Hello,

We rent out orchard machinery and want a radio-controlled air-blast sprayer on tracks, so that the operator stands clear of the pesticide cloud. We expect to take 400 a year across our depots. It is a mid-priced product: cost matters, but a machine that comes back broken costs us more.

The tank must hold 350 L. Spray at least 14 L/min over both sides together, reach the tops of 4 m trees, keep the mix stirred, and let the operator shut off either side. A working day has about six hours of spraying and there is no mains power in the orchards. Refuelling or recharging must take minutes and be needed no more often than every third tankful. Our workshops already service 48 V equipment, so any electric drive should use that voltage.

It must fit our trailers and the rows: at most 2.4 m long, 1.2 m wide and 1.3 m high, and no more than 550 kg empty. With a full tank it has to climb a slope of 1 in 5, drive at 3 km/h or more on level ground, and turn on the spot on grass. We need 140 mm of ground clearance between the tracks, and average ground pressure below 35 kPa.

Customers will drive it over stones, into posts and through mud, leave it in the rain, and hose it down. If the radio link is lost it must stop by itself. There must also be a stop button on the machine, and hands must be kept out of the fan and whatever drives it. A dead machine must be towable. Our mechanics must be able to take out any batteries and the control electronics without lifting the tank, and do ordinary repairs with ordinary tools.

Please send us your proposal.

Regards,
Fleet purchasing

## Design

**What a full tank asks of the tracks**

I expect 456 kg dry. Adding the groups up pessimistically gives nearer 500 kg, so I work the loads at 500 + 350 = 850 kg, or 8340 N. With 8% rolling resistance, a 1 in 5 slope needs 8340 x (0.196 + 0.078) = 2290 N, or 1145 N per track.

Turning on the spot is harder. The track lies on the ground for 1054 mm between the end wheels, and the tracks are 764 mm apart. At a grip of 0.6, each track needs 0.6 x 8340 x 1054 / (4 x 764) = 1730 N, plus 330 N of rolling resistance: 2060 N. That sizes the drives.

Two tracks 150 mm wide give 8340 / (2 x 0.150 x 1.054) = 26 kPa.

**Where the energy comes from**

Fan, pump and tracks together need 5 kW or more. Six hours is 30 kWh, which at 120 Wh/kg is about 250 kg of cells. In place of a 42 kg engine and generator, that takes the machine to about 660 kg, over the limit. So a petrol engine supplies the energy.

Hydraulic track motors would be robust, but they add hoses that can leak and they stop when the engine stops. I choose electric track drives at 48 V. A 51.2 V, 30 Ah pack covers the peaks and can drive the machine home with a dead engine.

The fan could be electric too, but it takes about 2.8 kW, and generator and motor losses would add nearly 1 kW. Fan and pump are therefore belt driven, each through an electromagnetic clutch. The fan runs at 3600 x 90/160 = 2025 r/min and the pump at 3600 x 71/250 = 1020 r/min.

The engine gives 8.1 kW. Fan 2.8, pump 1.6 at 2 MPa, generator 1.55 on the level and belt losses 0.25 make 6.2 kW. On climbs the pack helps.

**Tank in front, machinery behind**

The deck is a welded frame of 40 x 40 x 3 mm tube, 1510 x 900 mm, with its top at 450 mm. The tank sits at the front, engine and pump behind it, the fan at the rear. Batteries and controls lie under the tank in a closed steel hull.

Three 50 x 50 x 3 mm tubes carry the track beams. If half the machine's weight lands on one tube end, 112 mm from its post, the stress is 4170 x 112 / 8040 mm³ = 58 MPa. That is a quarter of S235's yield, but the welds' fatigue life under jolts still has to be worked out.

The fuel tank stands 75 mm outside the deck on the left, where a post could hit it and spill petrol, which can catch fire. A bent steel tube, 48.3 x 4 mm, is bolted to the deck and passes 12 mm outside the tank. A post can push steadily no harder than the tracks grip sideways, 0.6 x 8340 = 5000 N. At mid-length that makes 5000 x 1006 / (4 x 5700 mm³) = 221 MPa, even if the ends only rested on the deck. S235 yields at 235 MPa, and the tube gives less than 4 mm. At a grip of 0.8, though, the same sum gives 294 MPa, over yield. Either the bolted feet must be shown to hold the ends firmly enough, or the tube needs a thicker wall. A knock at speed can load it harder and needs a test.

Even with the centre of gravity at the tank's mid-height, 693 mm, the machine tips sideways only at about 29 degrees, measured to the tracks' middle.

**Running over stones**

Fixed wheels would lift the whole beam over each stone. Each side instead has two rocking bogies between fixed end wheels. With 107 mm arms and 8 degrees of swing, one wheel can stand 30 mm above its partner, while the pivot rises only half as much. There are no springs: fewer parts to break, but jolts reach the frame.

Every wheel has two sealed 6204 bearings, each behind a greased lip seal. An idler on an M12 screw tensions the track and draws back 40 mm for fitting it.

**Sprocket torque**

| | Needed per track | Available |
|---|---|---|
| 1 in 5, full | 1145 N x 0.080 m = 92 N m | 5.73 x 25 x 0.82 = 117 N m |
| Turn on grass | 2060 N x 0.080 m = 165 N m | 199 N m peak |

The size 075 worm reducer carries 150 N m at full motor speed and 200 N m at half speed, so hard turns must be made slowly. The relay board's program must enforce that; the limit isn't set yet. At 120 r/min and 504 mm per turn the machine does 3.6 km/h.

The reducer should not carry track pull. The sprocket has its own 35 mm shaft in two 6207 bearings, in a cast-iron housing. The bearings' centres are 34 mm apart and the sprocket overhangs by 40.5 mm. With 2480 N of pull and 500 N left in each run, the outer bearing sees 3480 x 74.5 / 34 = 7.6 kN. Its static rating is about 15 kN. The motor's brake is spring applied and can be released by hand for towing.

**A tank that holds its own shape**

A moulded plastic tank would be lighter, but it needs a large mould and a cradle. I use 304 stainless sheet: 1.5 mm walls and a 2.5 mm back on a 2 mm floor. The straight part alone holds 0.368 m² x 1.02 m = 375 L. Two baffles stop the surge and help carry the floor.

A sump under the floor feeds the dip tube. The pump gives 40 L/min and twelve nozzles pass 12 x 1.3 = 15.6 L/min at 2 MPa. The remaining 24 L/min returns through eight 3.2 mm jets at about 6 m/s and stirs all three compartments.

**Air, guards and stopping**

A 592 mm axial impeller draws air in from the rear. A cone turns it outward past the nozzles, and a floor plate keeps the blast off the ground. Two motor valves shut the left or right side.

Wire guards with gaps of 10 mm at the inlet and 8 mm at the outlet side close off the impeller. Deck, fan plate and a sheet guard box in the belts.

The pump slides 12 mm either way to tension its belt, so the guard's notch is 15 mm wider than the pump's nose on each side. Left open, it would let a finger pass the clutch's coil to the pulley, about 35 mm behind. A 2 mm steel cover, bolted down with the pump, moves with it. The notch never reaches more than 43 + 12 = 55 mm from the pump's axis, and the cover reaches at least 60 mm, 4 mm in front of the guard. The cover's own slot is open down to its foot, but behind it lies either the coil or, lower down, the guard's sheet.

The stop button, or loss of radio, drops the relays: the contactor opens, the track brakes close, the magneto is earthed, and fan, pump and spray shut off.

**Making 400 a year**

At this volume, laser-cut and bent sheet, sawn tube and welding win, because they need jigs but few dies. The wheel discs are the exception: 24 per machine is 9600 a year, which pays for a press tool. Idlers and bearing housings are sand cast and turned. Wheel bearing seats and pivot bores are finished after welding, since welding pulls them out of size.

Engine, pump, reducers, motors, tracks, clutches, lid, valves and all electronics but the relay board are bought.

**Cables and hoses**

Cables leave the hull through glands, and those for the engine bay rise through one lined hole in the deck. The fuel hose crosses the deck in a steel tube. A 19 mm hose leads from tank to filter, where 40 L/min moves at 2.4 m/s, and a 25 mm hose leads on to the pump. Suction with a nearly empty tank needs a test.

**Building and servicing**

The welded chassis gets its wheels, drives and tracks first, then electrics, power pack, fan, fuel tank with its guard bar, bumper, tank, rails and hood. Batteries and controls are on two trays, bolted from below, which slide out through the hull's front. The sealed motor controllers and charge regulator hang under the deck behind it and come off downward.

**Check against the brief**

- Tank 350 L: met.
- Flow 14 L/min: met, 15.6 at 2 MPa.
- Stirring: flow provided; mixing to be tested.
- Either side shut off: met.
- Reach to 4 m treetops: to be tested.
- Six hours' spraying, quick refuelling: met by refilling petrol, 6 x 2.9 = 17 L in about four fills.
- Fuel for three tankfuls: to be tested. The tank holds 5 L, of which 0.6 L lies below the tap; at an estimated 2.9 L/h the rest lasts 1.5 hours, against 22 minutes of spraying per fill.
- 48 V drive: met.
- Size, 2400 x 1200 x 1300 mm: met, 2110 x 1095 x 1140 mm with the transmitter on the hood.
- Empty mass 550 kg: 456 kg estimated; to be weighed.
- Slope 1 in 5: met by calculation, 92 of 117 N m.
- Speed 3 km/h: met, 3.6.
- Turn on grass: to be tested. At a grip of 0.8 it would need 2630 N and stall, so on dry concrete a full machine must turn in an arc.
- Clearance 140 mm: met, 160 under the axle tubes. Only rockers and axle heads hang lower, within 9 mm of the tracks' inner edges.
- Ground pressure 35 kPa: met, 26.
- Stones, posts, mud, rain and hosing: to be tested.
- Stop on radio loss, stop button: provided; to be tested.
- Hands kept out of fan and belts: met at fan and pump, missed at the engine. The gaps are 10 mm at the inlet, over 80 mm from the blades, 8 mm at the outlet, 40 mm from them, and 4 mm at the pump's cover; ISO 13857 asks 80, 20 and 2 mm behind such slots. Between engine and belt guard 9 mm stay open, and a finger reaches the pulley after about 40 mm, not the 80 mm asked. A cover on the engine's face must close that gap before release.
- Towing: lug and brake release provided; to be tested, since the tracks must then turn the worm gears backward.
- Batteries and controls out with the tank in place: met.
- Ordinary tools: met for bolted parts; bearings need a press.
- Mid-range cost: not costed; parts and labour must be added up before we quote.

Long climbs are a weak spot too. At 4 MPa the pump takes about 3.2 kW, so long climbs while spraying drain the pack. How long a climb its charge allows is still to be calculated.

design.py (build123d, millimetres) builds the pieces and their assembly, and ends with product, the parts list, where each made piece names the folder of its shop programs. Its other words: bodies: what moves as one, the first standing still; joins: how the copies of a body hold; joints: a tree, each at 0 in the pose drawn; stops: copies that meet at the end of a range; couples: gears, screws, belts and cables; cables: drawn only; order: each copy with the way it comes from, and how far; show: about six seconds of the product at work; carries: the load of its use; yearly: how many are made in a year; spec: the ratings, loads, sizes and flows of such a product; drives: what moves each axis; tools: tool points with their payload; tolerances: datums, sizes and fits that matter, by piece. Part 1 of 5:

FILE: design.py
"""Radio-controlled tracked air-blast sprayer: 350 L tank, petrol engine, 48 V track drives.

x runs from the deck's front face to the fan, z up from the floor; -y is the machine's left.
"""
import math
from functools import cache

from build123d import *


SIDES = (-1, 1)  # left, right
CLEAR = {3: 3.4, 4: 4.5, 5: 5.5, 6: 6.6, 8: 9, 10: 11, 12: 13, 16: 17}  # clearance holes, ISO 273
COARSE = {3: 0.5, 4: 0.7, 5: 0.8, 6: 1, 8: 1.25, 10: 1.5, 12: 1.75, 16: 2}
HEXAGON = {4: (7, 2.8, 3.2), 6: (10, 4, 5.2), 8: (13, 5.3, 6.8), 10: (16, 6.4, 8.4), 12: (18, 7.5, 10.8), 16: (24, 10, 14.8)}  # flats, head, nut
WASHER = {8: (8.4, 16, 1.6), 10: (10.5, 20, 2), 12: (13, 24, 2.5)}  # ISO 7089
G14, G12, G34 = (13.16, 1.337), (20.96, 1.814), (26.44, 1.814)  # ISO 228 pipe threads G1/4, G1/2 and G3/4: diameter, pitch
LOCK_WASHER = {8: (8.7, 13.5, 2), 10: (10.7, 16.6, 2)}  # DIN 25201 wedge pairs
CLINCH, CLINCH_SHANK = {4: (5.4, 7.9, 2), 6: (8.7, 11, 4)}, 0.9  # self-clinching nuts: hole, body, height
RIVET_NUT_D, RIVET_NUT_L, WELD_NUT = 9, 15, (14, 6.5)  # M6 rivet nut; DIN 929 M8: flats, height
WELD_GAP = 0.1

# Deck
DECK_L, DECK_W, DECK_TOP = 1510, 900, 450
TUBE, TUBE_WALL, TUBE_R = 40, 3, 4
DECK_UNDER, DECK_MID = DECK_TOP - TUBE, DECK_TOP - TUBE / 2
SIDE_Y, DECK_IN = (DECK_W - TUBE) / 2, DECK_W / 2 - TUBE
AXLE_X = (325, 755, 1180)  # tubes from beam to beam, between the wheels
AXLE_TUBE, AXLE_Z = 50, 185
CHANNEL_X = (1200, 1400)
TANK_X0, TANK_X1 = -16, 1010
CROSS_X = (*AXLE_X[:2], TANK_X1, *CHANNEL_X)
PLATE_T, PLATE_X0, PLATE_X1, PLATE_HALF = 2, 1015, 1505, 413
PLATE_TOP = DECK_TOP + PLATE_T
LOOM_HOLE, LOOM_AT, FUEL_HOLE, FUEL_HOLE_AT = 64, (1142, -45), 16, (1046, 290)
CRUSH_D = 13  # sleeves where bolts pass through the deck's tubes
TAPPED_D, TAPPED_DEPTH = 16, 24  # tapped sleeves in the side tubes, so that tank and rails are bolted from above
FUEL_LINE_X, CONDUIT_D, CONDUIT_WALL, CONDUIT_Y, HOSE_EYE_Y = FUEL_HOLE_AT[0], 16, 1.5, (-454, 255), 230  # the fuel hose crosses the deck in a steel tube
AERIAL_AT, AERIAL_L = (1445, 385), 173  # a quarter wave at 433 MHz

# Running gear
TRACK_Y, TRACK_W, TRACK_LINKS = 382, 150, 44
CARCASS, TREAD, CORD = 24, 16, 10.2  # CORD: the steel cords lie so far inside the running face
GUIDE_IN, GUIDE_OUT, GUIDE_H, WINDOW_L, WINDOW_W = 11, 19, 22, 40, 17
WHEEL_D, IDLER_D = 150, 140
WHEEL_Z = CARCASS + TREAD + WHEEL_D / 2
END_WHEEL_X = (218, 1272)
BOGIE_X, BOGIE_Z, BOGIE_ARM, BOGIE_SWING = (542, 968), 174, 107, 8
BUMP_D = 39  # the collars of a road wheel's bushes meet the beam's edges at the end of the swing, with the wheel still free
IDLER_X, CARRIER_X, SPROCKET_X, UPPER_Z = 108, 712, 1365, 255
BEAM_W, BEAM_TOP, BEAM_T, BEAM_R, BEAM_EDGE = 136, 212, 4, 4, 150
BEAM_X0, BEAM_X1, EAR_X, EAR_TOP = 224, 1266, 155, 238
BEAM_SLOTS, BEAM_SLOT_W = ((465, 180), (CARRIER_X, 220), (1010, 230)), 54  # middle, length
RIB_NOTCH_W, RIB_NOTCH_Z, RIB_DRAIN = 28, 182, 16  # in the beam's ribs: room for the carrier roller, and a way out for mud
ROCKER_T, ROCKER_LOBE, ROCKER_CROWN, ROCKER_ARCH = 6, 27, 29, 128
BOSS_D, BUSH_D, PIVOT_D, BUSH_L, BUSH_FLANGE = 34, 25, 22, 20, 2
SLEEVE_D, SLEEVE_BORE = PIVOT_D - 0.06, 17
ROCKER_GAP = BEAM_W + 2 * BUSH_FLANGE + 1
DISC_T, DISC_IN, DISC_OUT, DISC_STEP, DISC_STEP_R = 4, 21, 56, 4, 46
HUB_D, HUB_W, HUB_BORE = 58, 116, 41
IDLER_W, IDLER_RIM, IDLER_WEB, IDLER_HUB = 52, 20, 10, 66
B6204, B6205, B6207 = (20, 47, 14, 28.6), (25, 52, 15, 33.6), (35, 72, 17, 46.8)  # bore, outside, width, inner ring
SEAL_W = 7  # DIN 3760 shaft seals
SEAL_ROOM = SEAL_W + 1  # a wheel's bearings lie so deep in its hub
WHEEL_SEAT = SEAL_ROOM + B6204[2]
SEAT_TIGHT = 0.02  # N7 bearing seats
SHAFT_TIGHT = 0.01  # the middle of k6, under the inner rings that turn with their shafts
SPACER_D, SPACER_BORE, SPIGOT_L, BUSH_BORE, HUB_GAP = 26, 21, 17, 12.5, 2
END_COLLAR, BOGIE_COLLAR = (BEAM_W - 2 * BEAM_T - HUB_W) / 2, (ROCKER_GAP - HUB_W) / 2
FORK_GAP, FORK_T, FORK_H, FORK_X, FORK_BACK = IDLER_W + 2 * END_COLLAR, 6, 46, 185, 10
CARRIER_POST_W = 46
GUIDE_X0, GUIDE_X1, GUIDE_END, SLIDE_BAR, SLIDE_X1 = 235, 455, 12, 33, 400
SLIDE = GUIDE_X0 - FORK_X - FORK_BACK
ADJUSTER_L = 140
SADDLE_X, SADDLE_L, SADDLE_H, SADDLE_W, SADDLE_T = 310, 108, 40, 36, 3

# Track drive; each *_Y is measured out from the machine's middle
TEETH, SPROCKET_T, TOOTH_R, TOOTH_BASE, TOOTH_TIP = 7, 15, 90, 34, 12
SPROCKET_PCD, SPROCKET_PILOT, SPROCKET_FLANGE = 72, 52, 90
SHAFT_D, COLLAR_D, DRIVE_D, DRIVE_COLLAR_D = 25, 31, 35, 42  # the shafts of engine and fan, and those of the sprockets
KEYS = {SHAFT_D: (8, 7, 36, 4, 15.8), DRIVE_D: (10, 8, 50, 5, 20.8)}  # DIN 6885: width, height, length, depth in the shaft, keyway's floor from the axis
END_WASHER_D, END_WASHER_T, END_TAP = 46, 8, 24  # the washer bridges a hub's bore
REDUCER_Y, REDUCER_W, REDUCER_HUB, WORM_UP, REDUCER_PCD, RATIO = 234, 112, 120, 75, 115, 25  # size 075
MOTOR_FACE, MOTOR_D, MOTOR_L, MOTOR_FLANGE, MOTOR_HOLES, FLANGE_T = 112.5, 110, 185, 120, 102, 10
MOTOR_SHAFT, MOTOR_PILOT, BRAKE_D, BRAKE_L = 19, 80, 100, 48
MOTOR_X, MOTOR_Z = SPROCKET_X - MOTOR_FACE, UPPER_Z + WORM_UP
DRIVE_PLATE_Y, DRIVE_PLATE_T, PILOT_PLAY = REDUCER_Y + REDUCER_W / 2, 10, 0.8  # the play allows for laser, welding and coat
HOUSING_Y0, HOUSING_Y1, HOUSING_D, HOUSING_PILOT, HOUSING_FLANGE, HOUSING_BORE = 292, 357, 88, 82, 138, 64
DRIVE_COLLAR_Y, INNER_BEARING_Y, OUTER_BEARING_Y, SEAL_RING = 296, 299, 333, 45  # the reducer's hub floats, 2 short of the collar
SPROCKET_HUB_Y0, SPROCKET_HUB_Y1 = 360, 418
SHAFT_Y0, SHAFT_Y1 = REDUCER_Y - REDUCER_HUB / 2 + 2, SPROCKET_HUB_Y1 - 2
DRIVE_KEYS = (REDUCER_Y, (SPROCKET_HUB_Y0 + SHAFT_Y1) / 2)

# Hull: a closed box with a roof of its own; batteries and controls slide out through its front on two trays
HULL_HALF, HULL_Z, HULL_T = 250, 240, 2
HULL_X1, HULL_BACK_T, ROOF_T = 745, 4, 1.5
HULL_FLOOR, HULL_TOP, HULL_END = HULL_Z + HULL_T, DECK_UNDER - ROOF_T, HULL_X1 + HULL_BACK_T
PANEL_T, HULL_FRAME_T, HULL_FRAME_W, HULL_SILL, HULL_LUG = 3, 8, 30, 10, 24
PANEL_SEAL_T, PANEL_GAP = 3, 2  # the panel's foam gasket: free and squeezed
HULL_X0 = PANEL_T + PANEL_GAP
WEEP_D, WEEP_X, WEEP_Y = 6, (40, 725), 236  # drain holes in the hull's corners
PANEL_BOLTS = [(y, z) for y in (-233, 0, 233) for z in (257, 393)] + [(233, 322)]
BREAKERS, BREAKER_Z = ((-92, 36), (-182, 54)), 335  # y, width in 18 mm modules
BREAKER_NOSE, BREAKER_X, BREAKER_LUG, POLE_Z, POLE_L = 45, 54, 52, 30, 6  # DIN 43880 nose
KEY_SWITCH_AT, KEY_SWITCH_D, KEY_SWITCH_L = (105, 270), 22, 46
TOW_X, TOW_T = 7, 10
TRAY_T, TRAY_H, TRAY_FOOT, FRONT_TRAY_X, FRONT_TRAY_Y = 2, 20, 26, (94, 440), (-213, 30)
TRAY_TOP = HULL_FLOOR + TRAY_H
FRONT_TRAY_BOLTS = [(x + s * (TRAY_FOOT - 10), y) for s, x in zip(SIDES, FRONT_TRAY_X) for y in (-190, -30)]
REAR_TRAY_X, REAR_TRAY_L, REAR_TRAY_W, REAR_TRAY_T = 886, 245, 450, 2.5  # under the deck behind the hull
REAR_TRAY_Z = DECK_UNDER - REAR_TRAY_T
BOARD_AT, BOARD_L, BOARD_W, BOARD_T, BOARD_INSET = (335, -135), 190, 120, 1.6, 5
STANDOFF_D, STANDOFF_L = 4.2, 12  # self-clinching
BOARD_Z = TRAY_TOP - TRAY_T + STANDOFF_L
BOARD_HOLES = [(u * (BOARD_L / 2 - BOARD_INSET), v * (BOARD_W / 2 - BOARD_INSET)) for u in (-1, 0, 1) for v in SIDES]
LUG_T, LUG_OUT = 3, 7
BOXES = {  # bought units: length along x, width, height, places
    "Contactor": (100, 92, 60, [(165, -30)]),
    "Converter": (75, 75, 32, [(290, -30)]),
    "Receiver": (45, 80, 28, [(395, -30)]),
    "Motor controller": (180, 110, 65, [(REAR_TRAY_X, s * 165) for s in SIDES]),
    "Charge regulator": (180, 150, 70, [(REAR_TRAY_X, 0)]),
}
HUNG = ("Motor controller", "Charge regulator")  # sealed units that hang under the rear tray, with their fins in the open air
SOCKET_H, SIDE_SOCKET_Z = 8, BREAKER_Z - POLE_Z - TRAY_TOP
SOCKETS = {  # on each unit: x, y and the cable's diameter
    "Contactor": {"minus": (-32, -46, 10), "plus": (-4, -46, 10), "left": (26, -46, 13), "charge": (50, 15, 13), "right": (50, 35, 13), "converter": (30, -8, 6), "coil": (30, -28, 4)},
    "Converter": {"in": (-20, -24, 6), "minus": (4, -24, 4), "plus": (22, -24, 4)},
    "Receiver": {"serial": (-8, -24, 4), "aerial": (10, -16, 5)},
    "Motor controller": {"feed": (-45, 30, 13), "signal": (-5, 30, 5), "motor": (60, 0, 15), "hall": (60, -30, 7)},
    "Charge regulator": {"sense": (-76, -4, 4), "out": (-45, 0, 13), "generator": (60, 0, 13)},
}
PLUG_ROW = BOARD_W / 2 - 8
BOARD_PLUGS = {**{name: (u, -PLUG_ROW) for name, u in (("coil", -76), ("engine", -50), ("clutch", -21), ("pump", 21), ("valves", 49), ("left", 74))},
               **{name: (u, PLUG_ROW) for name, u in (("left lamp", -70), ("right lamp", -54), ("supply", -25), ("right", 20), ("receiver", 44), ("stop", 70))}}
BATTERY_X, BATTERY_Y, BATTERY_W, BATTERY_H, STARTER_L, PACK_L = 365, 126, 150, 110, 87, 440  # the starter battery stands before the pack
RUNNER_W, RUNNER_Y, RUNNER_X0, RUNNER_TOP = 20, 55, HULL_X0 + HULL_FRAME_T, HULL_FLOOR + HULL_SILL  # the battery tray slides on two bars, level with the sill
BATTERY_Z, STARTER_X, PACK_X = RUNNER_TOP + HULL_T, BATTERY_X - PACK_L / 2, BATTERY_X + STARTER_L / 2
TERMINAL_D, TERMINAL_H, FUSE_W = 14, 12, 30  # the posts, and the fused clamps on the two plus posts
STARTER_POSTS, PACK_POSTS = {"minus": (0, -55), "plus": (0, 55)}, {"minus": (-195, -55), "plus": (-155, -55), "sense": (-100, -55)}
PAD_T, PAD_GAP, STRAP_W, STRAP_FOOT, TRAY_LIP = 6, 4, 40, 36, 48  # PAD: foam round the batteries, free and squeezed
STRAP_HALF, TRAY_HALF = (STARTER_L + PACK_L) / 2 + PAD_GAP, BATTERY_W / 2 + PAD_GAP
STRAP_STUD_X = STRAP_HALF + STRAP_FOOT - 14
BATTERY_TRAY_BOLTS = [(BATTERY_X + s * STRAP_STUD_X, BATTERY_Y + t * RUNNER_Y) for s in SIDES for t in SIDES]
LAMP_GLAND, BREATHER_AT, LOW_ROW, HIGH_ROW, GLAND_PITCH = (85, 383), (150, 385), 280, 314, 30
BIG_GLANDS = {"left feed": (-195, LOW_ROW), "charge": (0, LOW_ROW), "right feed": (36, LOW_ROW)}  # M20, in the hull's back
SMALL_GLANDS = {**{name: (-160 + k * GLAND_PITCH, LOW_ROW) for k, name in enumerate(("left", "pump", "valves"))},
                **{name: (-146 + k * GLAND_PITCH, HIGH_ROW) for k, name in enumerate(("engine", "clutch", "stop", "earth", "starter", "sense", "aerial", "right"))}}  # M16
GLANDS = BIG_GLANDS | SMALL_GLANDS

# Tank
TANK_HALF, TANK_TOP, TANK_R, TANK_HEEL, TANK_T, TANK_LIP = 390, 936, 125, 20, 1.5, 50
FLOOR_T, FLOOR_HALF, TANK_EAR_X, TANK_EAR = 2, 411, (320, 600, 860), 40
TANK_Z = DECK_TOP + FLOOR_T
NOSE_X, NOSE_HALF, NOSE_Z0, NOSE_Z1, NOSE_R = -215, 246, 607, 797, 45
BAFFLE_X, TANK_BACK_T = (540, 780), 2.5
SUMP_X, SUMP_W, SUMP_H, SUMP_Y = 470, 100, 36, (-70, 372)  # a trough under the middle of the floor, which drains to the right
DRAIN_D, DRAIN_L, DRAIN_SLEEVE = 27, 30, (22.9, 26.9)  # the drain's socket, and the sleeve that its valve passes in the side tube
DRAIN_Y = SUMP_Y[1] + TANK_T + DRAIN_L
FILLER_X, FILLER_D, RING_D, RING_H, RING_PCD, RING_SCREWS = 254, 376, 438, 8, 408, 16  # 16 inch hinged lid
GASKET_W, GASKET_T, GROOVE_W, GROOVE_DEPTH = 17, 3, 20, 2  # foam under the ring, squeezed by a third
RING_SCREW_AT = 180 / RING_SCREWS
LID_HINGE, LID_OPEN = (232, 30), 180  # from the ring's middle and underside
OUTLET_X, OUTLET_Z, OUTLET_D, OUTLET_L = 985, 489, 33, 58
PORT_D, DIP_D, DIP_WALL, DIP_R, DIP_GAP = 22, 25, 1.5, 50, 10  # the holes behind outlet and drain; the tube that draws from the sump
RETURN_Y, RETURN_Z, RETURN_D, RETURN_OUT = -335, 850, 20, 34
SPARGER_X, SPARGER_Z, JET_D, JETS, JET_FIRST, JET_PITCH = 30, 470, 3.2, 8, 60, 110  # the return pipe runs on along the floor, with jets across it
HANDLE_X, HANDLE_Z, HANDLE_W, HANDLE_DROP, HANDLE_WIRE, KEEPER_TAB = (176, 815), 735, 94, 45, 6, 24
KEEPER_R = HANDLE_WIRE / 2 + 0.3

# Rails, bumper, lamps
RAIL_D, RAIL_WALL, RAIL_R = 25, 2, 60
RAIL_X, RAIL_TOP, RAIL_MID = (64, 1130), 655, 532
FOOT_L, FOOT_W, FOOT_T, FOOT_BOLT = 82, 35, 5, 28
BUMPER_FRONT, BUMPER_BACK, BUMPER_R = (-277, 385, 616), (-84, 428, 470), 50  # its corners: x, y, z
BRACKET_Y, BRACKET_END, BRACKET_T, BRACKET_BOLTS = 288, 400, 6, (322, 376)
LAMP_Y, LAMP_W, LAMP_H, LAMP_D, LAMP_UP = 322, 112, 60, 28, 51
LAMP_BOSS_D, LAMP_BOSS_BORE, LAMP_BOSS_L = 12, 7, RAIL_D + 2  # a flat, solid seat through the bumper
LEAD_D, LEAD_RUN, TIES, TIE_W, TIE_T = 5, (50, 185), (62, 148), 4.8, 1.2  # a lamp's lead lies on the bumper's side between these places, under two ties
STOP_AT, STOP_BOX, STOP_PLATE_T = (1012, SIDE_Y + 1.5, 720), (70, 60, 50), 3  # the stop button stands over the right rail, out past the hood

# Fuel tank
FUEL_X0, FUEL_X1, FUEL_W, FUEL_H, FUEL_Z, FUEL_WALL, FUEL_END = 220, 902, 75, 110, 435, 2, 3
FUEL_Y, FUEL_MID = -(DECK_W + FUEL_W) / 2, (FUEL_X0 + FUEL_X1) / 2
FUEL_LUG_L, FUEL_LUG_H, FUEL_LUG_T, FUEL_BOLT = 68, 34, 6, 50
NECK_D, NECK_THREAD, NECK_BORE, NECK_H, CAP_D, CAP_Z = 52, 48, 40, 38, 66, 22
FUEL_TAP_Z, FUEL_BOSS_D, FUEL_BOSS_T = -38, 24, 10
BAR_D, BAR_WALL, BAR_R, BAR_X, BAR_Y, BAR_BOLT = 48.3, 4, 100, (100, 1106), -561, 36  # the bar that keeps posts off the fuel tank

# Hood
HOOD_X0, HOOD_X1, HOOD_HALF, HOOD_Z0, HOOD_TOP, HOOD_CHAMFER, HOOD_T = 943, 1507, 490, 792, 984, 48, 1.5
VENT_D, VENT_PITCH, VENT_ROW, VENT_COLUMNS, VENT_ROWS, VENT_Z = 20, 30, 29, 18, 4, 864
ARCH_HALF, ARCH_TOP, ARCH_R, NOTCH_HALF = 416, 953, 140, 18
SPINE, HOOD_POST_X, HOOD_ARM_X, HOOD_ARM_Y, HOOD_SCREW_Y, KNOB_X = 30, 1065, 1275, 405, 385, (1100, 1165)
SPINE_Z = HOOD_TOP - HOOD_T - SPINE / 2
TAB_T, TAB_BOLT_Z, POST_BOLT = 4, 930, 30
TRANSMITTER_AT, TRANSMITTER_TURN, TRANSMITTER = (1110, -208), -7, (122, 168, 88)

# Engine bay
BASE_X0, BASE_X1, BASE_HALF, BASE_T, BASE_LIP = 1020, 1420, 384, 4, 32
CHANNEL_W, CHANNEL_H, CHANNEL_HALF, CHANNEL_BOLT_Y = 44, 50, 412, 120
BASE_TOP = PLATE_TOP + CHANNEL_H + BASE_T
ENGINE_X, ENGINE_Y, CRANK_UP, ENGINE_FOOT, ENGINE_LEAN = 1385, 160, 133, 18, 25  # 420 cc single
ENGINE_BOLTS = [(x, y) for x in (-135, -49) for y in (-98, 98)]  # 86 x 196
CRANK_Z, CRANK_SHOULDER, CRANK_END = BASE_TOP + CRANK_UP, 15, 88
PUMP_X, PUMP_Y, PUMP_UP, PUMP_FOOT, HEAD_Y = 1310, -190, 105, 12, -182
PUMP_BOLTS = [(x, y) for x in (-45, 45) for y in (-135, 85)]
PUMP_Z, ADJUST = BASE_TOP + PUMP_UP, 24  # ADJUST: travel in the slots
NUT_BAR_W, NUT_BAR_T = 25, 10  # tapped bars under the slots
SPZ, SPA, GROOVE_ANGLE = (8.5, 2, 11, 8), (11, 2.75, 14, 10), 38  # ISO 4183: datum width, rim over it, groove, belt depth
PUMP_BELT_X, PUMP_DRIVE_D, PUMP_PULLEY_D = 1434, 71, 250
FAN_BELT_X, FAN_DRIVE_D, FAN_PULLEY_D = 1464, 90, 160
FILTER_AT, UNIT_BOLT, UNIT_FOOT_T = (1085, -170), 48, 4
BELT_GUARD_X, BELT_GUARD_Y, BELT_GUARD_TOP, BELT_GUARD_T = 1394, (-335, 238), 746, 1.5  # with deck and fan it boxes in both belts
COVER_LIP_Z, COVER_SCREWS, GUARD_LEAD = 658, [(y, BELT_GUARD_TOP + 17) for y in (-280, 100)], (20, 522)  # GUARD_LEAD: y, z of the fan clutch's lead
PUMP_NOSE_D, PUMP_COIL_X, PUMP_COIL_L = 56, 88, 28
PUMP_COVER_T, PUMP_COVER_X, PUMP_COVER_Y, PUMP_COVER_TOP = 2, 80, (-60, 100), 61  # from the pump's middle; it closes the guard's notch wherever the pump stands
VALVES_AT, VALVE_PITCH = (-110, 845), 70  # on the fan's back plate: y, z

# Fan
FAN_Z, FAN_R, FAN_KNEE, FAN_KEEL, FAN_KEEL_HALF = 605, 386, 345, 272, 200
BACK_T, OUTLET_GAP, FAN_T, DRUM_D, DRUM_L, DRUM_T = 3, 107, 2, 600, 172, 1.5
BACK_X = DECK_L + BACK_T
FLANGE_X = BACK_X + OUTLET_GAP
INLET_X, INLET_D, INLET_T, GUARD_PCD, GUARD_SCREWS = FLANGE_X + FAN_T + DRUM_L, 660, 3, 636, 4
FAN_BOLT_Y = (-350, -255, 255, 350)
NOZZLE_R, NOZZLE_FIRST, NOZZLE_STEP, NOZZLES_A_SIDE, TEE_X, TEE_L = 345, -12, 18.5, 6, 18, 30
NOZZLE_ANGLES = [90 - s * (90 - NOZZLE_FIRST - k * NOZZLE_STEP) for s in SIDES for k in range(NOZZLES_A_SIDE)]  # from +y
ROD_D, ROD_R, ROD_ANGLES = 12, 368, (18, 53, 90, 127, 162)
BACK_HOSE, FLANGE_HOSE, HOSE_HOLE_D = (355, 466), (325, 469), 30  # y, z
CONE_R, CONE_NOSE, CONE_H, CONE_T = 265, 55, 95, 1.5
FAN_SLEEVE_D, FAN_SLEEVE_WALL, FAN_SLEEVE_L = 76.1, 3.6, CONE_H + 5
FAN_HOUSING_L, FAN_HOUSING_FLANGE, FAN_HOUSING_PCD, FAN_HOUSING_SCREWS, FAN_SEAT = 140, 132, 116, 6, 2
FAN_HOUSING_X, FAN_HOUSING_D, FAN_HOUSING_BORE = DECK_L - FLANGE_T, 68, 46
FAN_BEARING_X = (FAN_HOUSING_X + FAN_SEAT, FAN_HOUSING_X + FAN_HOUSING_L - FAN_SEAT - B6205[2])
CLUTCH_X, COIL_TAB, IMPELLER_D, IMPELLER_L, BLADES = 1452, 96, 592, 85, 9
IMPELLER_X = FAN_BEARING_X[1] + B6205[2]
FAN_KEYS = (CLUTCH_X + 26, IMPELLER_X + 55)

FRONT, BACK, LEFT, RIGHT, UP, DOWN = (-1, 0, 0), (1, 0, 0), (0, -1, 0), (0, 1, 0), (0, 0, 1), (0, 0, -1)
CUT = Mode.SUBTRACT


# ---------------------------------------------------------------- sketches and features

def polar(r, degrees):
    return r * math.cos(math.radians(degrees)), r * math.sin(math.radians(degrees))


def circle_of(diameter, count, start=0):
    return [polar(diameter / 2, start + 360 * k / count) for k in range(count)]


def outline(*corners):
    """A polygon; a corner (u, v, r) is rounded."""
    with BuildSketch() as shape:
        Polygon(*[c[:2] for c in corners], align=None)
        for u, v, *r in corners:
            if r:
                fillet(shape.vertices().sort_by_distance((u, v, 0))[0], r[0])
    return shape.sketch


def both_ways(*corners):
    """The right half of an outline and its mirror image."""
    return [*corners, *[(-u, *rest) for u, *rest in reversed(corners)]]


def strip(corners, t, r):
    """The section of a bent sheet. corners lie on one face, the metal to their left; r, or a corner's third number, is the inside radius."""
    points = [Vector(c[:2]) for c in corners]
    ways = [(b - a).normalized() for a, b in zip(points, points[1:])]
    near, far = [], []
    for corner, p, a, b in zip(corners, points, ways[:1] + ways, ways + ways[-1:]):
        q = p + Vector(-a.Y - b.Y, a.X + b.X) * (t / (1 + a.dot(b)))
        inside, turn = corner[2] if len(corner) > 2 else r, a.cross(b).Z
        radii = ((), ()) if abs(turn) < 1e-9 else ((inside + t,), (inside,)) if turn > 0 else ((inside,), (inside + t,))
        near.append((p.X, p.Y, *radii[0]))
        far.append((q.X, q.Y, *radii[1]))
    return outline(*near, *reversed(far))


def contour(corners):
    """A turned profile of (r, z); a corner (r, z, c) is chamfered."""
    points = []
    for before, (r, z, *c), after in zip(corners[-1:] + corners, corners, corners[1:] + corners[:1]):
        for other in (before, after) if c else ():
            run = math.dist(other[:2], (r, z))
            points.append((r + (other[0] - r) * c[0] / run, z + (other[1] - z) * c[0] / run))
        if not c:
            points.append((r, z))
    return points


def wrap(wheels, more=0):
    """The closed path that runs `more` outside the rims of wheels (u, v, r), listed anticlockwise."""
    pairs = list(zip(wheels, wheels[1:] + wheels[:1]))
    leave = [math.degrees(math.atan2(b[1] - a[1], b[0] - a[0]) - math.acos((a[2] - b[2]) / math.dist(a[:2], b[:2]))) for a, b in pairs]
    with BuildLine() as path:
        for k, (a, b) in enumerate(pairs):
            CenterArc(a[:2], a[2] + more, leave[k - 1], (leave[k] - leave[k - 1]) % 360)
            Line(*[Vector(w[:2]) + Vector(polar(w[2] + more, leave[k])) for w in (a, b)])
    return Wire(path.edges())


def holes(d, places):
    with Locations(*places):
        Circle(d / 2, mode=CUT)


def block(x0, x1, y0, y1, z0, z1, r=0, along=Axis.Z, mode=Mode.ADD):
    """A box between limits, its edges along one axis rounded."""
    box = Solid.make_box(x1 - x0, y1 - y0, z1 - z0, Plane((x0, y0, z0)))
    add(box.fillet(r, box.edges().filter_by(along)) if r else box, mode=mode)


def rod(start, way, length, d, mode=Mode.ADD):
    add(Solid.make_cylinder(d / 2, length, Plane(start, z_dir=way)), mode=mode)


def bore(start, way, length, d):
    rod(start, way, length, d, CUT)


def hexagon(start, way, length, flats):
    add(Solid.extrude(Plane(start, z_dir=way) * Face(Wire.make_polygon(circle_of(flats / math.cos(math.pi / 6), 6))), Vector(way) * length))


def spin(corners, mode=Mode.ADD):
    """Revolves a profile of (r, z) about z."""
    revolve(Plane.XZ * outline(*contour(corners)), Axis.Z, mode=mode)


def turned(corners):
    with BuildPart() as piece:
        spin(corners)
    return piece.part


def ring(inside, outside, length, c=0):
    edge = (c,) if c else ()
    return [(inside / 2, 0, *edge), (outside / 2, 0, *edge), (outside / 2, length, *edge), (inside / 2, length, *edge)]


def box_section(w, h, wall, r=TUBE_R):
    with BuildSketch() as section:
        RectangleRounded(w, h, r)
        RectangleRounded(w - 2 * wall, h - 2 * wall, r - wall, mode=CUT)
    return section.sketch


def square_tube(length, size=TUBE, mitred=False, drilled=()):
    """A tube along x from 0. Mitres open toward +y; drilled: (x, way, d, depth) from the face that `way` leaves."""
    with BuildPart() as tube:
        extrude(Plane.YZ * box_section(size, size, TUBE_WALL), length)
        if mitred:
            extrude(outline((0, -size / 2), (length, -size / 2), (length - size, size / 2), (size, size / 2)), size, both=True, mode=Mode.INTERSECT)
        for x, way, d, depth in drilled:
            bore(Vector(x, 0, 0) - Vector(way) * size / 2, way, depth, d)
    return tube.part


def pipe(corners, d, wall, r):
    """A tube, or a wire if wall is 0, bent through its corners."""
    with BuildPart() as bent:
        with BuildLine() as path:
            FilletPolyline(*corners, radius=r)
        with BuildSketch(Plane(corners[0], z_dir=Vector(corners[1]) - Vector(corners[0]))):
            Circle(d / 2)
            if wall:
                Circle(d / 2 - wall, mode=CUT)
        sweep(path=path.line)
    return bent.part


def keyway(z0, z1, d=SHAFT_D):
    """Cuts a DIN 6885 keyway on the +x side of a hub's bore."""
    width, *_, floor = KEYS[d]
    block(0, floor, -width / 2, width / 2, z0, z1, mode=CUT)


def key(z, d=SHAFT_D, mode=Mode.ADD):
    """A round-ended key on the +x side of a shaft, or its seat."""
    width, high, length, sunk, _ = KEYS[d]
    with BuildSketch() as shape:
        SlotOverall(length, width)
    extrude(Plane((d / 2 - sunk, 0, z), x_dir=UP, z_dir=BACK) * shape.sketch, high, mode=mode)


def vee(section, datum_d, z):
    """A belt groove's corners from the rim down and up again, along +z."""
    width, over, depth, _ = section
    half = lambda down: width / 2 + (over - down) * math.tan(math.radians(GROOVE_ANGLE / 2))
    rim = datum_d / 2 + over
    return [(rim, z - half(0)), (rim - depth, z - half(depth)), (rim - depth, z + half(depth)), (rim, z + half(0))]


# ---------------------------------------------------------------- chassis

RAIL_BOLT_X = [x + s * FOOT_BOLT for x in RAIL_X for s in SIDES]
FUEL_BOLT_X = (FUEL_X0 - FUEL_BOLT, FUEL_X1 + FUEL_BOLT)
BAR_BOLT_X = [x + s * BAR_BOLT for x in BAR_X for s in SIDES]
CRUSH_HOLE = CRUSH_D + 2 * WELD_GAP
TAPPED_X, CONDUIT_HOLE = (*RAIL_BOLT_X, *TANK_EAR_X), CONDUIT_D + 2 * WELD_GAP
SIDE_TUBE_HOLES = [(x, DOWN, TAPPED_D + 2 * WELD_GAP, TUBE) for x in TAPPED_X]
RIGHT_TUBE_HOLES = SIDE_TUBE_HOLES + [(SUMP_X, RIGHT, math.ceil(DRAIN_SLEEVE[1]), TUBE)]
LEFT_TUBE_HOLES = SIDE_TUBE_HOLES + [(x, RIGHT, CRUSH_HOLE, TUBE) for x in (*FUEL_BOLT_X, *BAR_BOLT_X)] + [(FUEL_LINE_X, RIGHT, CONDUIT_HOLE, TUBE)]
FRONT_TUBE_HOLES = [(DECK_W / 2 + s * y, RIGHT, CRUSH_HOLE, TUBE) for s in SIDES for y in BRACKET_BOLTS]
REAR_TUBE_HOLES = [(DECK_W / 2 + y, RIGHT, CRUSH_HOLE, TUBE) for y in FAN_BOLT_Y]
BEARER_HOLES = [(DECK_IN + s * CHANNEL_BOLT_Y, DOWN, CRUSH_HOLE, TUBE) for s in SIDES]
AXLE_L, POST_L = 2 * TRACK_Y - BEAM_W, DECK_UNDER - AXLE_Z - AXLE_TUBE / 2


def make_left_tube():
    return square_tube(DECK_L, mitred=True, drilled=LEFT_TUBE_HOLES)


def make_right_tube():
    return square_tube(DECK_L, mitred=True, drilled=RIGHT_TUBE_HOLES)


def make_front_tube():
    return square_tube(DECK_W, mitred=True, drilled=FRONT_TUBE_HOLES)


def make_rear_tube():
    return square_tube(DECK_W, mitred=True, drilled=REAR_TUBE_HOLES)


def make_cross_tube():
    return square_tube(2 * DECK_IN)


def make_bearer_tube():
    return square_tube(2 * DECK_IN, drilled=BEARER_HOLES)


def make_axle_tube():
    return square_tube(AXLE_L, AXLE_TUBE)


def make_post():
    return square_tube(POST_L)


def make_crush_sleeve():
    return turned(ring(CLEAR[8], CRUSH_D, TUBE))


def make_tapped_sleeve():
    core, foot = 6.8 / 2, TUBE - TAPPED_DEPTH
    return turned([(core, 0), (TAPPED_D / 2, 0), (TAPPED_D / 2, TUBE), (8 / 2, TUBE), (8 / 2, foot), (core, foot)])  # M8


def make_drain_sleeve():
    return turned(ring(*DRAIN_SLEEVE, TUBE))


def make_fuel_conduit():
    return turned(ring(CONDUIT_D - 2 * CONDUIT_WALL, CONDUIT_D, CONDUIT_Y[1] - CONDUIT_Y[0]))


def make_hose_eye():
    """Welded to the back of a cross tube; it holds the far end of the fuel hose's conduit."""
    root, r = TANK_X1 + TUBE / 2 - FUEL_LINE_X, CONDUIT_D / 2 + 6
    with BuildPart() as eye:
        with BuildSketch():
            add(outline((root, -r), (r, -r, 8), (r, r, 8), (root, r)))
            Circle(CONDUIT_HOLE / 2, mode=CUT)
        extrude(amount=-PLATE_T)
    return eye.part


def make_deck_plate():
    with BuildPart() as plate:
        with BuildSketch():
            with Locations(((PLATE_X0 + PLATE_X1) / 2, 0)):
                RectangleRounded(PLATE_X1 - PLATE_X0, 2 * PLATE_HALF, 4)
            holes(CLEAR[8], [(x, s * CHANNEL_BOLT_Y) for x in CHANNEL_X for s in SIDES])
            holes(LOOM_HOLE, [LOOM_AT])
            holes(FUEL_HOLE, [FUEL_HOLE_AT])
            holes(16.5, [AERIAL_AT])
            with Locations(*[(RAIL_X[1], s * SIDE_Y) for s in SIDES]):
                RectangleRounded(FOOT_L + 12, FOOT_W + 6, 3, mode=CUT)  # room for the rails' feet
        extrude(amount=PLATE_T)
    return plate.part


def make_track_beam():
    """A channel, open downward, whose legs carry the end wheels."""
    front, rear = END_WHEEL_X
    half, toe = BEAM_W / 2, WHEEL_Z - 28
    bend_end = BEAM_TOP - BEAM_T - BEAM_R - 4
    with BuildPart() as beam:
        extrude(Plane.YZ.offset(BEAM_X0) * strip([(half, bend_end), (half, BEAM_TOP), (-half, BEAM_TOP), (-half, bend_end)], BEAM_T, BEAM_R), BEAM_X1 - BEAM_X0)
        with BuildSketch(Plane.XZ.offset(half - BEAM_T), Plane.XZ.offset(-half)):
            add(outline((EAR_X, EAR_TOP, 4), (EAR_X, BEAM_EDGE, 20), (front - 26, toe, 12), (front + 42, toe, 25), (front + 48, BEAM_EDGE, 34),
                        (rear - 50, BEAM_EDGE, 32), (rear - 36, toe, 22), (rear + 46, toe, 24), (BEAM_X1, bend_end), (BEAM_X0 - 6, bend_end), (EAR_X + 36, EAR_TOP, 6)))
            holes(CLEAR[12], [(x, WHEEL_Z) for x in END_WHEEL_X])
            holes(BOSS_D + 2 * WELD_GAP, [(x, BOGIE_Z) for x in BOGIE_X])
        extrude(amount=BEAM_T)
        with BuildSketch(Plane.XY.offset(BEAM_TOP)):
            for x, length in BEAM_SLOTS:
                with Locations((x, 0)):
                    SlotOverall(length, BEAM_SLOT_W)
        extrude(amount=-BEAM_T, mode=CUT)
    return beam.part


def make_beam_rib():
    """Carries an axle tube's sides and floor on across the beam, from leg to leg."""
    half, reach, floor = AXLE_TUBE / 2, BEAM_W / 2 - BEAM_T - WELD_GAP, AXLE_Z - AXLE_TUBE / 2
    top, notch = BEAM_TOP - BEAM_T - floor, RIB_NOTCH_Z - floor
    with BuildPart() as rib:
        extrude(Plane.XZ * strip([(-half, top), (-half, 0), (half, 0), (half, top)], BEAM_T, BEAM_R), BEAM_W, both=True)
        extrude(Plane.YZ * outline(*both_ways((reach, 0), (reach, top, BEAM_R + 1))), AXLE_TUBE, both=True, mode=Mode.INTERSECT)
        block(-half, 0, -RIB_NOTCH_W / 2, RIB_NOTCH_W / 2, notch, 2 * top, 6, Axis.X, CUT)
        bore((0, 0, 0), UP, BEAM_T, RIB_DRAIN)
    return rib.part


PIVOT_BOSS = ring(BUSH_D, BOSS_D, BEAM_W, 0.5)


def make_pivot_boss():
    return turned(PIVOT_BOSS)


def make_guide_tube():
    return square_tube(GUIDE_X1 - GUIDE_X0)


def make_guide_end():
    with BuildPart() as plate:
        with BuildSketch():
            RectangleRounded(TUBE, TUBE, TUBE_R)
            Circle(12 / 2, mode=CUT)  # M12
        extrude(amount=GUIDE_END)
    return plate.part


def make_guide_saddle():
    """Its web lies on the guide tube, its two gussets stand out on the beam."""
    half, r = SADDLE_L / 2, SADDLE_T
    with BuildPart() as saddle:
        extrude(strip([(-half, SADDLE_W), (-half, 0), (half, 0), (half, SADDLE_W)], SADDLE_T, r), SADDLE_H)
        extrude(Plane.YZ * outline((SADDLE_W, 6), (SADDLE_W, SADDLE_H), (4 * SADDLE_T, SADDLE_H)), SADDLE_L, both=True, mode=CUT)
    return saddle.part


def make_carrier_post():
    half, foot = CARRIER_POST_W / 2, BEAM_TOP - UPPER_Z
    with BuildPart() as post:
        with BuildSketch():
            add(outline(*both_ways((half, foot), (half, half, 14))))
            Circle(CLEAR[12] / 2, mode=CUT)
        extrude(amount=FORK_T)
    return post.part


def make_drive_plate():
    """Ties the rear axle tube to the deck and carries reducer and shaft housing; its origin is the sprocket's axis."""
    toe, low, top = AXLE_X[2] + AXLE_TUBE / 2 - SPROCKET_X, AXLE_Z - AXLE_TUBE / 2 - UPPER_Z, DECK_UNDER - UPPER_Z
    half = HOUSING_FLANGE / 2 + 6
    with BuildPart() as plate:
        with BuildSketch():
            add(outline((toe, low), (half, low, 50), (half, half, 40), (135, top - 20, 10), (135, top), (-10, top), (-half, half, 30), (-half, low + AXLE_TUBE + 15, 25), (toe, low + AXLE_TUBE)))
            Circle((HOUSING_PILOT + PILOT_PLAY) / 2, mode=CUT)
            holes(CLEAR[8], circle_of(REDUCER_PCD, 4, 45))
        extrude(amount=DRIVE_PLATE_T)
    return plate.part


def make_hull_pan():
    with BuildPart() as hull:
        extrude(Plane.YZ.offset(HULL_X0) * strip([(-HULL_HALF, HULL_TOP), (-HULL_HALF, HULL_Z), (HULL_HALF, HULL_Z), (HULL_HALF, HULL_TOP)], HULL_T, HULL_T), HULL_X1 - HULL_X0)
        bore((LAMP_GLAND[0], -HULL_HALF, LAMP_GLAND[1]), RIGHT, 2 * HULL_HALF, 16.5)
        for d, places in ((CLEAR[6], FRONT_TRAY_BOLTS + BATTERY_TRAY_BOLTS), (WEEP_D, [(x, s * WEEP_Y) for x in WEEP_X for s in SIDES])):
            for x, y in places:
                bore((x, y, HULL_Z), UP, HULL_T, d)
    return hull.part


def make_hull_roof():
    """Seam welded to the hull, so that nothing from the tank drips in.."""
    with BuildPart() as roof:
        block(HULL_X0, HULL_END, -HULL_HALF, HULL_HALF, 0, ROOF_T)
    return roof.part


def make_hull_back():
    with BuildPart() as wall:
        with BuildSketch():
            add(outline(*both_ways((HULL_HALF, HULL_Z, 2 * HULL_T), (HULL_HALF, HULL_TOP))))
            holes(20, BIG_GLANDS.values())  # M20 x 1.5
            holes(16, [*SMALL_GLANDS.values(), BREATHER_AT])  # M16 x 1.5
        extrude(amount=HULL_BACK_T)
    return wall.part


def hatch(hole_d):
    """The rim of the hull's front opening, with a lug for a bolt in the middle of its top and bottom."""
    half, lug = HULL_HALF - HULL_T, HULL_FRAME_W / 2
    side, sill, head = half - HULL_FRAME_W, HULL_FLOOR + HULL_SILL, HULL_TOP - HULL_SILL
    with BuildSketch() as rim:
        add(outline(*both_ways((half, HULL_FLOOR, 2 * HULL_T), (half, HULL_TOP))))
        add(outline(*both_ways((lug, HULL_FLOOR + HULL_LUG, 8), (lug, sill, 4), (side, sill, 4), (side, head, 4), (lug, head, 4), (lug, HULL_TOP - HULL_LUG, 8))), mode=CUT)
        holes(hole_d, PANEL_BOLTS)
    return rim.sketch


def make_hull_frame():
    """Takes the front panel's bolts and gasket."""
    with BuildPart() as frame:
        extrude(hatch(8), HULL_FRAME_T)  # M8
    return frame.part


def make_tow_lug():
    """Hangs under the hull's front edge, and runs back as a keel to the first axle tube."""
    tail = AXLE_X[0] - AXLE_TUBE / 2 - TOW_X
    with BuildPart() as lug:
        with BuildSketch():
            add(outline((tail, 0), (-4, 0), (-70, -24, 14), (-60, -58, 16), (10, -42, 30), (90, -26, 60), (tail - 80, -26, 60), (tail, -70)))
            holes(20, [(-42, -32)])
        extrude(amount=TOW_T / 2, both=True)
    return lug.part


def make_front_panel():
    with BuildPart() as panel:
        with BuildSketch():
            add(outline(*both_ways((HULL_HALF, HULL_Z, 4), (HULL_HALF, DECK_UNDER - 1, 4))))
            holes(CLEAR[8], PANEL_BOLTS)
            holes(KEY_SWITCH_D + 0.4, [KEY_SWITCH_AT])
            holes(4, BREAKER_STUDS)  # flush studs
            for y, width in BREAKERS:
                with Locations((y, BREAKER_Z)):
                    Rectangle(width + 1, BREAKER_NOSE + 1, mode=CUT)
        extrude(amount=PANEL_T)
    return panel.part


def box_lugs(name):
    """Where the screws hold a bought unit of that name: two, or four if it hangs."""
    length, width, *_ = BOXES[name]
    return [(s * (length / 2 + LUG_OUT), v) for s in SIDES for v in ([t * (width / 2 - 14) for t in SIDES] if name in HUNG else [0])]


FRONT_SCREWS, REAR_SCREWS = [[(x + u, y + v) for name, box in BOXES.items() if (name in HUNG) == hung for x, y in box[3] for u, v in box_lugs(name)] for hung in (False, True)]
BOARD_POSTS = [(BOARD_AT[0] + u, BOARD_AT[1] + v) for u, v in BOARD_HOLES]
BREAKER_STUDS = [(y, BREAKER_Z + s * BREAKER_LUG) for y, _ in BREAKERS for s in SIDES]


def make_front_tray():
    """Bolted from under the hull; it comes out with its units on it."""
    (x0, x1), (y0, y1) = FRONT_TRAY_X, FRONT_TRAY_Y
    section = strip([(x1 + TRAY_FOOT, TRAY_T), (x1, TRAY_T), (x1, TRAY_H), (x0, TRAY_H), (x0, TRAY_T), (x0 - TRAY_FOOT, TRAY_T)], TRAY_T, TRAY_T)
    with BuildPart() as tray:
        extrude(Plane.XZ.offset(-y0) * section, y1 - y0, dir=RIGHT)
        for d, places in ((CLINCH[4][0], FRONT_SCREWS), (STANDOFF_D, BOARD_POSTS), (CLINCH[6][0], FRONT_TRAY_BOLTS)):
            for x, y in places:
                bore((x, y, 0), UP, TRAY_H, d)
    return tray.part


def make_rear_tray():
    with BuildPart() as tray:
        with BuildSketch():
            with Locations((REAR_TRAY_X, 0)):
                RectangleRounded(REAR_TRAY_L, REAR_TRAY_W, 6)
            holes(CLINCH[4][0], REAR_SCREWS)
        extrude(amount=REAR_TRAY_T)
    return tray.part


RUNNER_HOLES = [BATTERY_X + s * STRAP_STUD_X - RUNNER_X0 for s in SIDES]


def make_tray_runner():
    with BuildPart() as bar:
        with BuildSketch(Plane.YZ):
            Rectangle(RUNNER_W, HULL_SILL)
        extrude(amount=BATTERY_X + STRAP_HALF + STRAP_FOOT - RUNNER_X0)
        for x in RUNNER_HOLES:
            bore((x, 0, HULL_SILL / 2), DOWN, HULL_SILL, CLEAR[6])
    return bar.part


def make_battery_tray():
    """Bolted from under the hull; it slides straight out over the sill with both batteries strapped to it."""
    half = TRAY_HALF + HULL_T
    with BuildPart() as tray:
        extrude(Plane.YZ * strip([(-half, TRAY_LIP), (-half, 0), (half, 0), (half, TRAY_LIP)], HULL_T, HULL_T), STRAP_HALF + STRAP_FOOT, both=True)
        for x, y in BATTERY_TRAY_BOLTS:
            bore((x - BATTERY_X, y - BATTERY_Y, 0), UP, HULL_T, CLINCH[6][0])
        for s in SIDES:
            bore((s * STRAP_STUD_X, 0, 0), UP, HULL_T, 6)
    return tray.part


def make_battery_strap():
    with BuildPart() as strap:
        extrude(Plane.XZ * strip(both_ways((-STRAP_HALF - STRAP_FOOT, 0), (-STRAP_HALF, 0), (-STRAP_HALF, BATTERY_H + PAD_GAP)), HULL_T, HULL_T), STRAP_W / 2, both=True)
        for s in SIDES:
            bore((s * STRAP_STUD_X, 0, 0), UP, HULL_T, CLEAR[6])
    return strap.part


# ---------------------------------------------------------------- running gear

def disc_line():
    """The outer face of a wheel disc as (r, z), from the axis to the rim's edge."""
    return [(0, DISC_STEP), (DISC_STEP_R - 8, DISC_STEP, 8), (DISC_STEP_R + 2, 0, 8), (WHEEL_D / 2, 0, 2 * DISC_T), (WHEEL_D / 2, DISC_OUT - DISC_IN)]


def make_wheel_disc():
    with BuildPart() as disc:
        revolve(Plane.XZ * strip(disc_line(), DISC_T, 0), Axis.Z)
        bore((0, 0, 0), UP, DISC_OUT, HUB_D + 2 * WELD_GAP)
    return disc.part


def seats(bearing, between, z0, z1, deep0, deep1):
    """A bore with a bearing seat at each end, from z1 down to z0."""
    r = (bearing[1] - SEAT_TIGHT) / 2
    return [(r, z1, 0.8), (r, z1 - deep1), (between / 2, z1 - deep1), (between / 2, z0 + deep0), (r, z0 + deep0), (r, z0, 0.8)]


WHEEL_HUB = [(HUB_D / 2, -HUB_W / 2, 1), (HUB_D / 2, HUB_W / 2, 1), *seats(B6204, HUB_BORE, -HUB_W / 2, HUB_W / 2, WHEEL_SEAT, WHEEL_SEAT)]


def make_wheel_hub():
    return turned(WHEEL_HUB)


def idler_half(stock=0):
    """One side of the idler as cast, from the tread to the hub's face; stock lies on what is turned."""
    rim, hub = IDLER_D / 2, IDLER_HUB / 2
    return [(rim + stock, IDLER_RIM / 2), (rim - 11, IDLER_RIM / 2, 2), (rim - 14, IDLER_WEB / 2, 3), (hub + 1, IDLER_WEB / 2, 5), (hub, IDLER_W / 2 + stock)]


IDLER_BORE = seats(B6204, HUB_BORE, -IDLER_W / 2, IDLER_W / 2, WHEEL_SEAT, WHEEL_SEAT)


def make_idler():
    """Runs on the track's steel cores, between its guide teeth; also the carrier roller."""
    half = idler_half()
    with BuildPart() as idler:
        revolve(Plane.XZ * outline((0, -IDLER_W / 2), *[(r, -z, *f) for r, z, *f in reversed(half)], *half, (0, IDLER_W / 2)), Axis.Z)
        spin([(0, -IDLER_W / 2), (0, IDLER_W / 2), *contour([(IDLER_HUB / 2, IDLER_W / 2), *IDLER_BORE, (IDLER_HUB / 2, -IDLER_W / 2)])[1:-1]], CUT)
    return idler.part


def axle_bush(reach, collar_d=None):
    """From the hub's face: its spigot carries a bearing's inner ring, the seal runs on its land, and its end lies on the fork."""
    r, spigot, land, tip = BUSH_BORE / 2, B6204[0] / 2, SPACER_D / 2, -SEAL_ROOM - SPIGOT_L
    end = [(land, HUB_GAP), (collar_d / 2, HUB_GAP, 0.5), (collar_d / 2, reach, 0.5)] if collar_d else [(land, reach, 0.5)]
    return [(r, tip, 0.5), (spigot, tip, 0.8), (spigot, -SEAL_ROOM), (land, -SEAL_ROOM, 0.8), *end, (r, reach, 0.5)]


END_BUSH, BOGIE_BUSH = axle_bush(END_COLLAR), axle_bush(BOGIE_COLLAR, BUMP_D)
WHEEL_SPACER = ring(SPACER_BORE, SPACER_D, HUB_W - 2 * WHEEL_SEAT, 0.3)
IDLER_SPACER = ring(SPACER_BORE, SPACER_D, IDLER_W - 2 * WHEEL_SEAT, 0.3)
PIVOT_SLEEVE = ring(SLEEVE_BORE, SLEEVE_D, ROCKER_GAP, 0.2)


def make_end_bush():
    return turned(END_BUSH)


def make_bogie_bush():
    return turned(BOGIE_BUSH)

def make_wheel_spacer():
    return turned(WHEEL_SPACER)


def make_idler_spacer():
    return turned(IDLER_SPACER)


def make_pivot_sleeve():
    return turned(PIVOT_SLEEVE)


def make_rocker():
    drop = WHEEL_Z - BOGIE_Z
    with BuildPart() as rocker:
        with BuildSketch():
            make_face(wrap([(-BOGIE_ARM, drop, ROCKER_LOBE), (BOGIE_ARM, drop, ROCKER_LOBE), (0, 0, ROCKER_CROWN)]).edges())
            arch, span = ROCKER_ARCH - BOGIE_Z, BOGIE_ARM - 24
            add(outline((-span - 8, drop - ROCKER_LOBE - 6), (span + 8, drop - ROCKER_LOBE - 6), (0, arch + 22, 95)), mode=CUT)
            holes(CLEAR[12], [(s * BOGIE_ARM, drop) for s in SIDES])
            Circle(CLEAR[16] / 2, mode=CUT)
        extrude(amount=ROCKER_T)
    return rocker.part


def make_fork_cheek():
    half = FORK_H / 2
    with BuildPart() as cheek:
        with BuildSketch():
            add(outline((-half, -half, 16), (FORK_X - IDLER_X, -half), (FORK_X - IDLER_X, half), (-half, half, 16)))
            Circle(CLEAR[12] / 2, mode=CUT)
        extrude(amount=FORK_T)
    return cheek.part


def make_fork_back():
    with BuildPart() as back:
        with BuildSketch():
            RectangleRounded(FORK_GAP + 2 * FORK_T + 8, FORK_H + 4, 2)
        extrude(amount=FORK_BACK)
    return back.part


SLIDE_L, SLIDE_R = SLIDE_X1 - FORK_X - FORK_BACK, 2


def make_slide_bar():
    with BuildPart() as bar:
        with BuildSketch(Plane.YZ):
            RectangleRounded(SLIDE_BAR, SLIDE_BAR, SLIDE_R)
        extrude(amount=SLIDE_L)
    return bar.part


# ---------------------------------------------------------------- track drive

def make_sprocket():
    root = IDLER_D / 2
    with BuildPart() as sprocket:
        with BuildSketch() as wheel:
            Circle(root)
            with PolarLocations(0, TEETH):
                add(outline((root - 4, -TOOTH_BASE / 2), (TOOTH_R, -TOOTH_TIP / 2, 4), (TOOTH_R, TOOTH_TIP / 2, 4), (root - 4, TOOTH_BASE / 2)))
            fillet([v for v in wheel.vertices() if abs(math.hypot(v.X, v.Y) - root) < 0.01 and abs(v.Y) > 0.01], 4)
            Circle(SPROCKET_PILOT / 2, mode=CUT)
            holes(CLEAR[8], circle_of(SPROCKET_PCD, 4, 45))
        extrude(amount=SPROCKET_T)
    return sprocket.part


SPROCKET_SEAT, SPROCKET_HUB_L = TRACK_Y - SPROCKET_T / 2 - SPROCKET_HUB_Y0, SPROCKET_HUB_Y1 - SPROCKET_HUB_Y0
SPROCKET_HUB = [(DRIVE_D / 2, 0, 0.8), (SPROCKET_FLANGE / 2, 0, 1), (SPROCKET_FLANGE / 2, SPROCKET_SEAT, 0.5), (SPROCKET_PILOT / 2 - 0.04, SPROCKET_SEAT),
                (SPROCKET_PILOT / 2 - 0.04, SPROCKET_HUB_L, 1), (DRIVE_D / 2, SPROCKET_HUB_L, 0.8)]


def make_sprocket_hub():
    with BuildPart() as hub:
        spin(SPROCKET_HUB)
        keyway(0, SPROCKET_HUB_L, DRIVE_D)
        for x, y in circle_of(SPROCKET_PCD, 4, 45):
            bore((x, y, 0), UP, SPROCKET_SEAT, 8)  # M8
    return hub.part


def shaft_profile(d, collar_d, z0, seat0, collar0, collar1, seat1, z1):
    """Its bearing seats reach from the collar to seat0 and seat1; the ends are 0.03 under, so that hubs slide on."""
    seat, end = (d + SHAFT_TIGHT) / 2, d / 2 - 0.015
    first = [(end, seat0 - 1), (seat, seat0), (seat, collar0)] if seat0 < collar0 else [(end, collar0)]
    return [(0, z0), (end, z0, 1), *first, (collar_d / 2, collar0, 0.5), (collar_d / 2, collar1, 0.5), (seat, collar1), (seat, seat1), (end, seat1 + 1), (end, z1, 1), (0, z1)]


DRIVE_SHAFT = shaft_profile(DRIVE_D, DRIVE_COLLAR_D, SHAFT_Y0, DRIVE_COLLAR_Y, DRIVE_COLLAR_Y, INNER_BEARING_Y, OUTER_BEARING_Y + B6207[2], SHAFT_Y1)
FAN_SHAFT = shaft_profile(SHAFT_D, COLLAR_D, CLUTCH_X + 2, FAN_BEARING_X[0], FAN_BEARING_X[0] + B6205[2], FAN_BEARING_X[1], IMPELLER_X, IMPELLER_X + IMPELLER_L - 2)
END_DRILL, END_DRILL_DEPTH = 8.5, END_TAP + 6


def end_thread(z, way):
    """M10 into a shaft's end."""
    spin([(0, z), (5, z), (5, z + way * END_TAP), (END_DRILL / 2, z + way * END_TAP), (END_DRILL / 2, z + way * END_DRILL_DEPTH), (0, z + way * (END_DRILL_DEPTH + 1.5))], CUT)


def keyed_shaft(profile, keys, d):
    """Built about its first end."""
    start = profile[0][1]
    with BuildPart() as shaft:
        spin([(r, z - start, *c) for r, z, *c in profile])
        end_thread(0, 1)
        end_thread(profile[-1][1] - start, -1)
        for z in keys:
            key(z - start, d, CUT)
    return shaft.part


def make_drive_shaft():
    return keyed_shaft(DRIVE_SHAFT, DRIVE_KEYS, DRIVE_D)


def make_fan_shaft():
    return keyed_shaft(FAN_SHAFT, FAN_KEYS, SHAFT_D)


HOUSING_FACE = DRIVE_PLATE_Y + DRIVE_PLATE_T
DRIVE_HOUSING = [(HOUSING_PILOT / 2, HOUSING_Y0 - HOUSING_FACE, 1), (HOUSING_PILOT / 2, 0), (HOUSING_FLANGE / 2, 0, 0.5), (HOUSING_FLANGE / 2, FLANGE_T, 1), (HOUSING_D / 2, FLANGE_T),
                 (HOUSING_D / 2, HOUSING_Y1 - HOUSING_FACE, 1),
                 *seats(B6207, HOUSING_BORE, HOUSING_Y0 - HOUSING_FACE, HOUSING_Y1 - HOUSING_FACE, INNER_BEARING_Y + B6207[2] - HOUSING_Y0, HOUSING_Y1 - OUTER_BEARING_Y)]
FAN_HOUSING = [(FAN_HOUSING_FLANGE / 2, 0, 1), (FAN_HOUSING_FLANGE / 2, FLANGE_T), (FAN_HOUSING_D / 2, FLANGE_T), (FAN_HOUSING_D / 2, FAN_HOUSING_L, 1),
               *seats(B6205, FAN_HOUSING_BORE, 0, FAN_HOUSING_L, B6205[2] + FAN_SEAT, B6205[2] + FAN_SEAT)]
DRIVE_HOUSING_HOLES, FAN_HOUSING_HOLES = circle_of(REDUCER_PCD, 4, 45), circle_of(FAN_HOUSING_PCD, FAN_HOUSING_SCREWS)
SEAL_SLEEVE = ring(DRIVE_D + 0.05, SEAL_RING, SPROCKET_HUB_Y0 - OUTER_BEARING_Y - B6207[2], 0.8)
DRIVE_SPACER = ring(DRIVE_D + 1, DRIVE_COLLAR_D + 2, OUTER_BEARING_Y - INNER_BEARING_Y - B6207[2], 0.3)


def make_drive_housing():
    with BuildPart() as housing:
        spin(DRIVE_HOUSING)
        for x, y in DRIVE_HOUSING_HOLES:
            bore((x, y, 0), UP, FLANGE_T, CLEAR[8])
    return housing.part


def make_fan_housing():
    with BuildPart() as housing:
        spin(FAN_HOUSING)
        for x, y in FAN_HOUSING_HOLES:
            bore((x, y, 0), UP, FLANGE_T, CLEAR[6])
    return housing.part


def make_seal_sleeve():
    return turned(SEAL_SLEEVE)


def make_drive_spacer():
    return turned(DRIVE_SPACER)


def make_end_washer():
    with BuildPart() as washer:
        with BuildSketch():
            Circle(END_WASHER_D / 2)
            Circle(CLEAR[10] / 2, mode=CUT)
        extrude(amount=END_WASHER_T)
    return washer.part


# ---------------------------------------------------------------- tank: stainless sheet, TIG welded; z from the floor plate's top

TANK_H, TANK_L = TANK_TOP - TANK_Z, TANK_X1 - TANK_X0
NOSE_SEAM, FLOOR_LAND = 0.2, 4
NOSE_ROOT = (TANK_X0, TANK_HALF - TANK_T, 1.2, TANK_H - TANK_T, TANK_HEEL - TANK_T, TANK_R - TANK_T)  # inside: x, half width, bottom, top, heel, shoulder
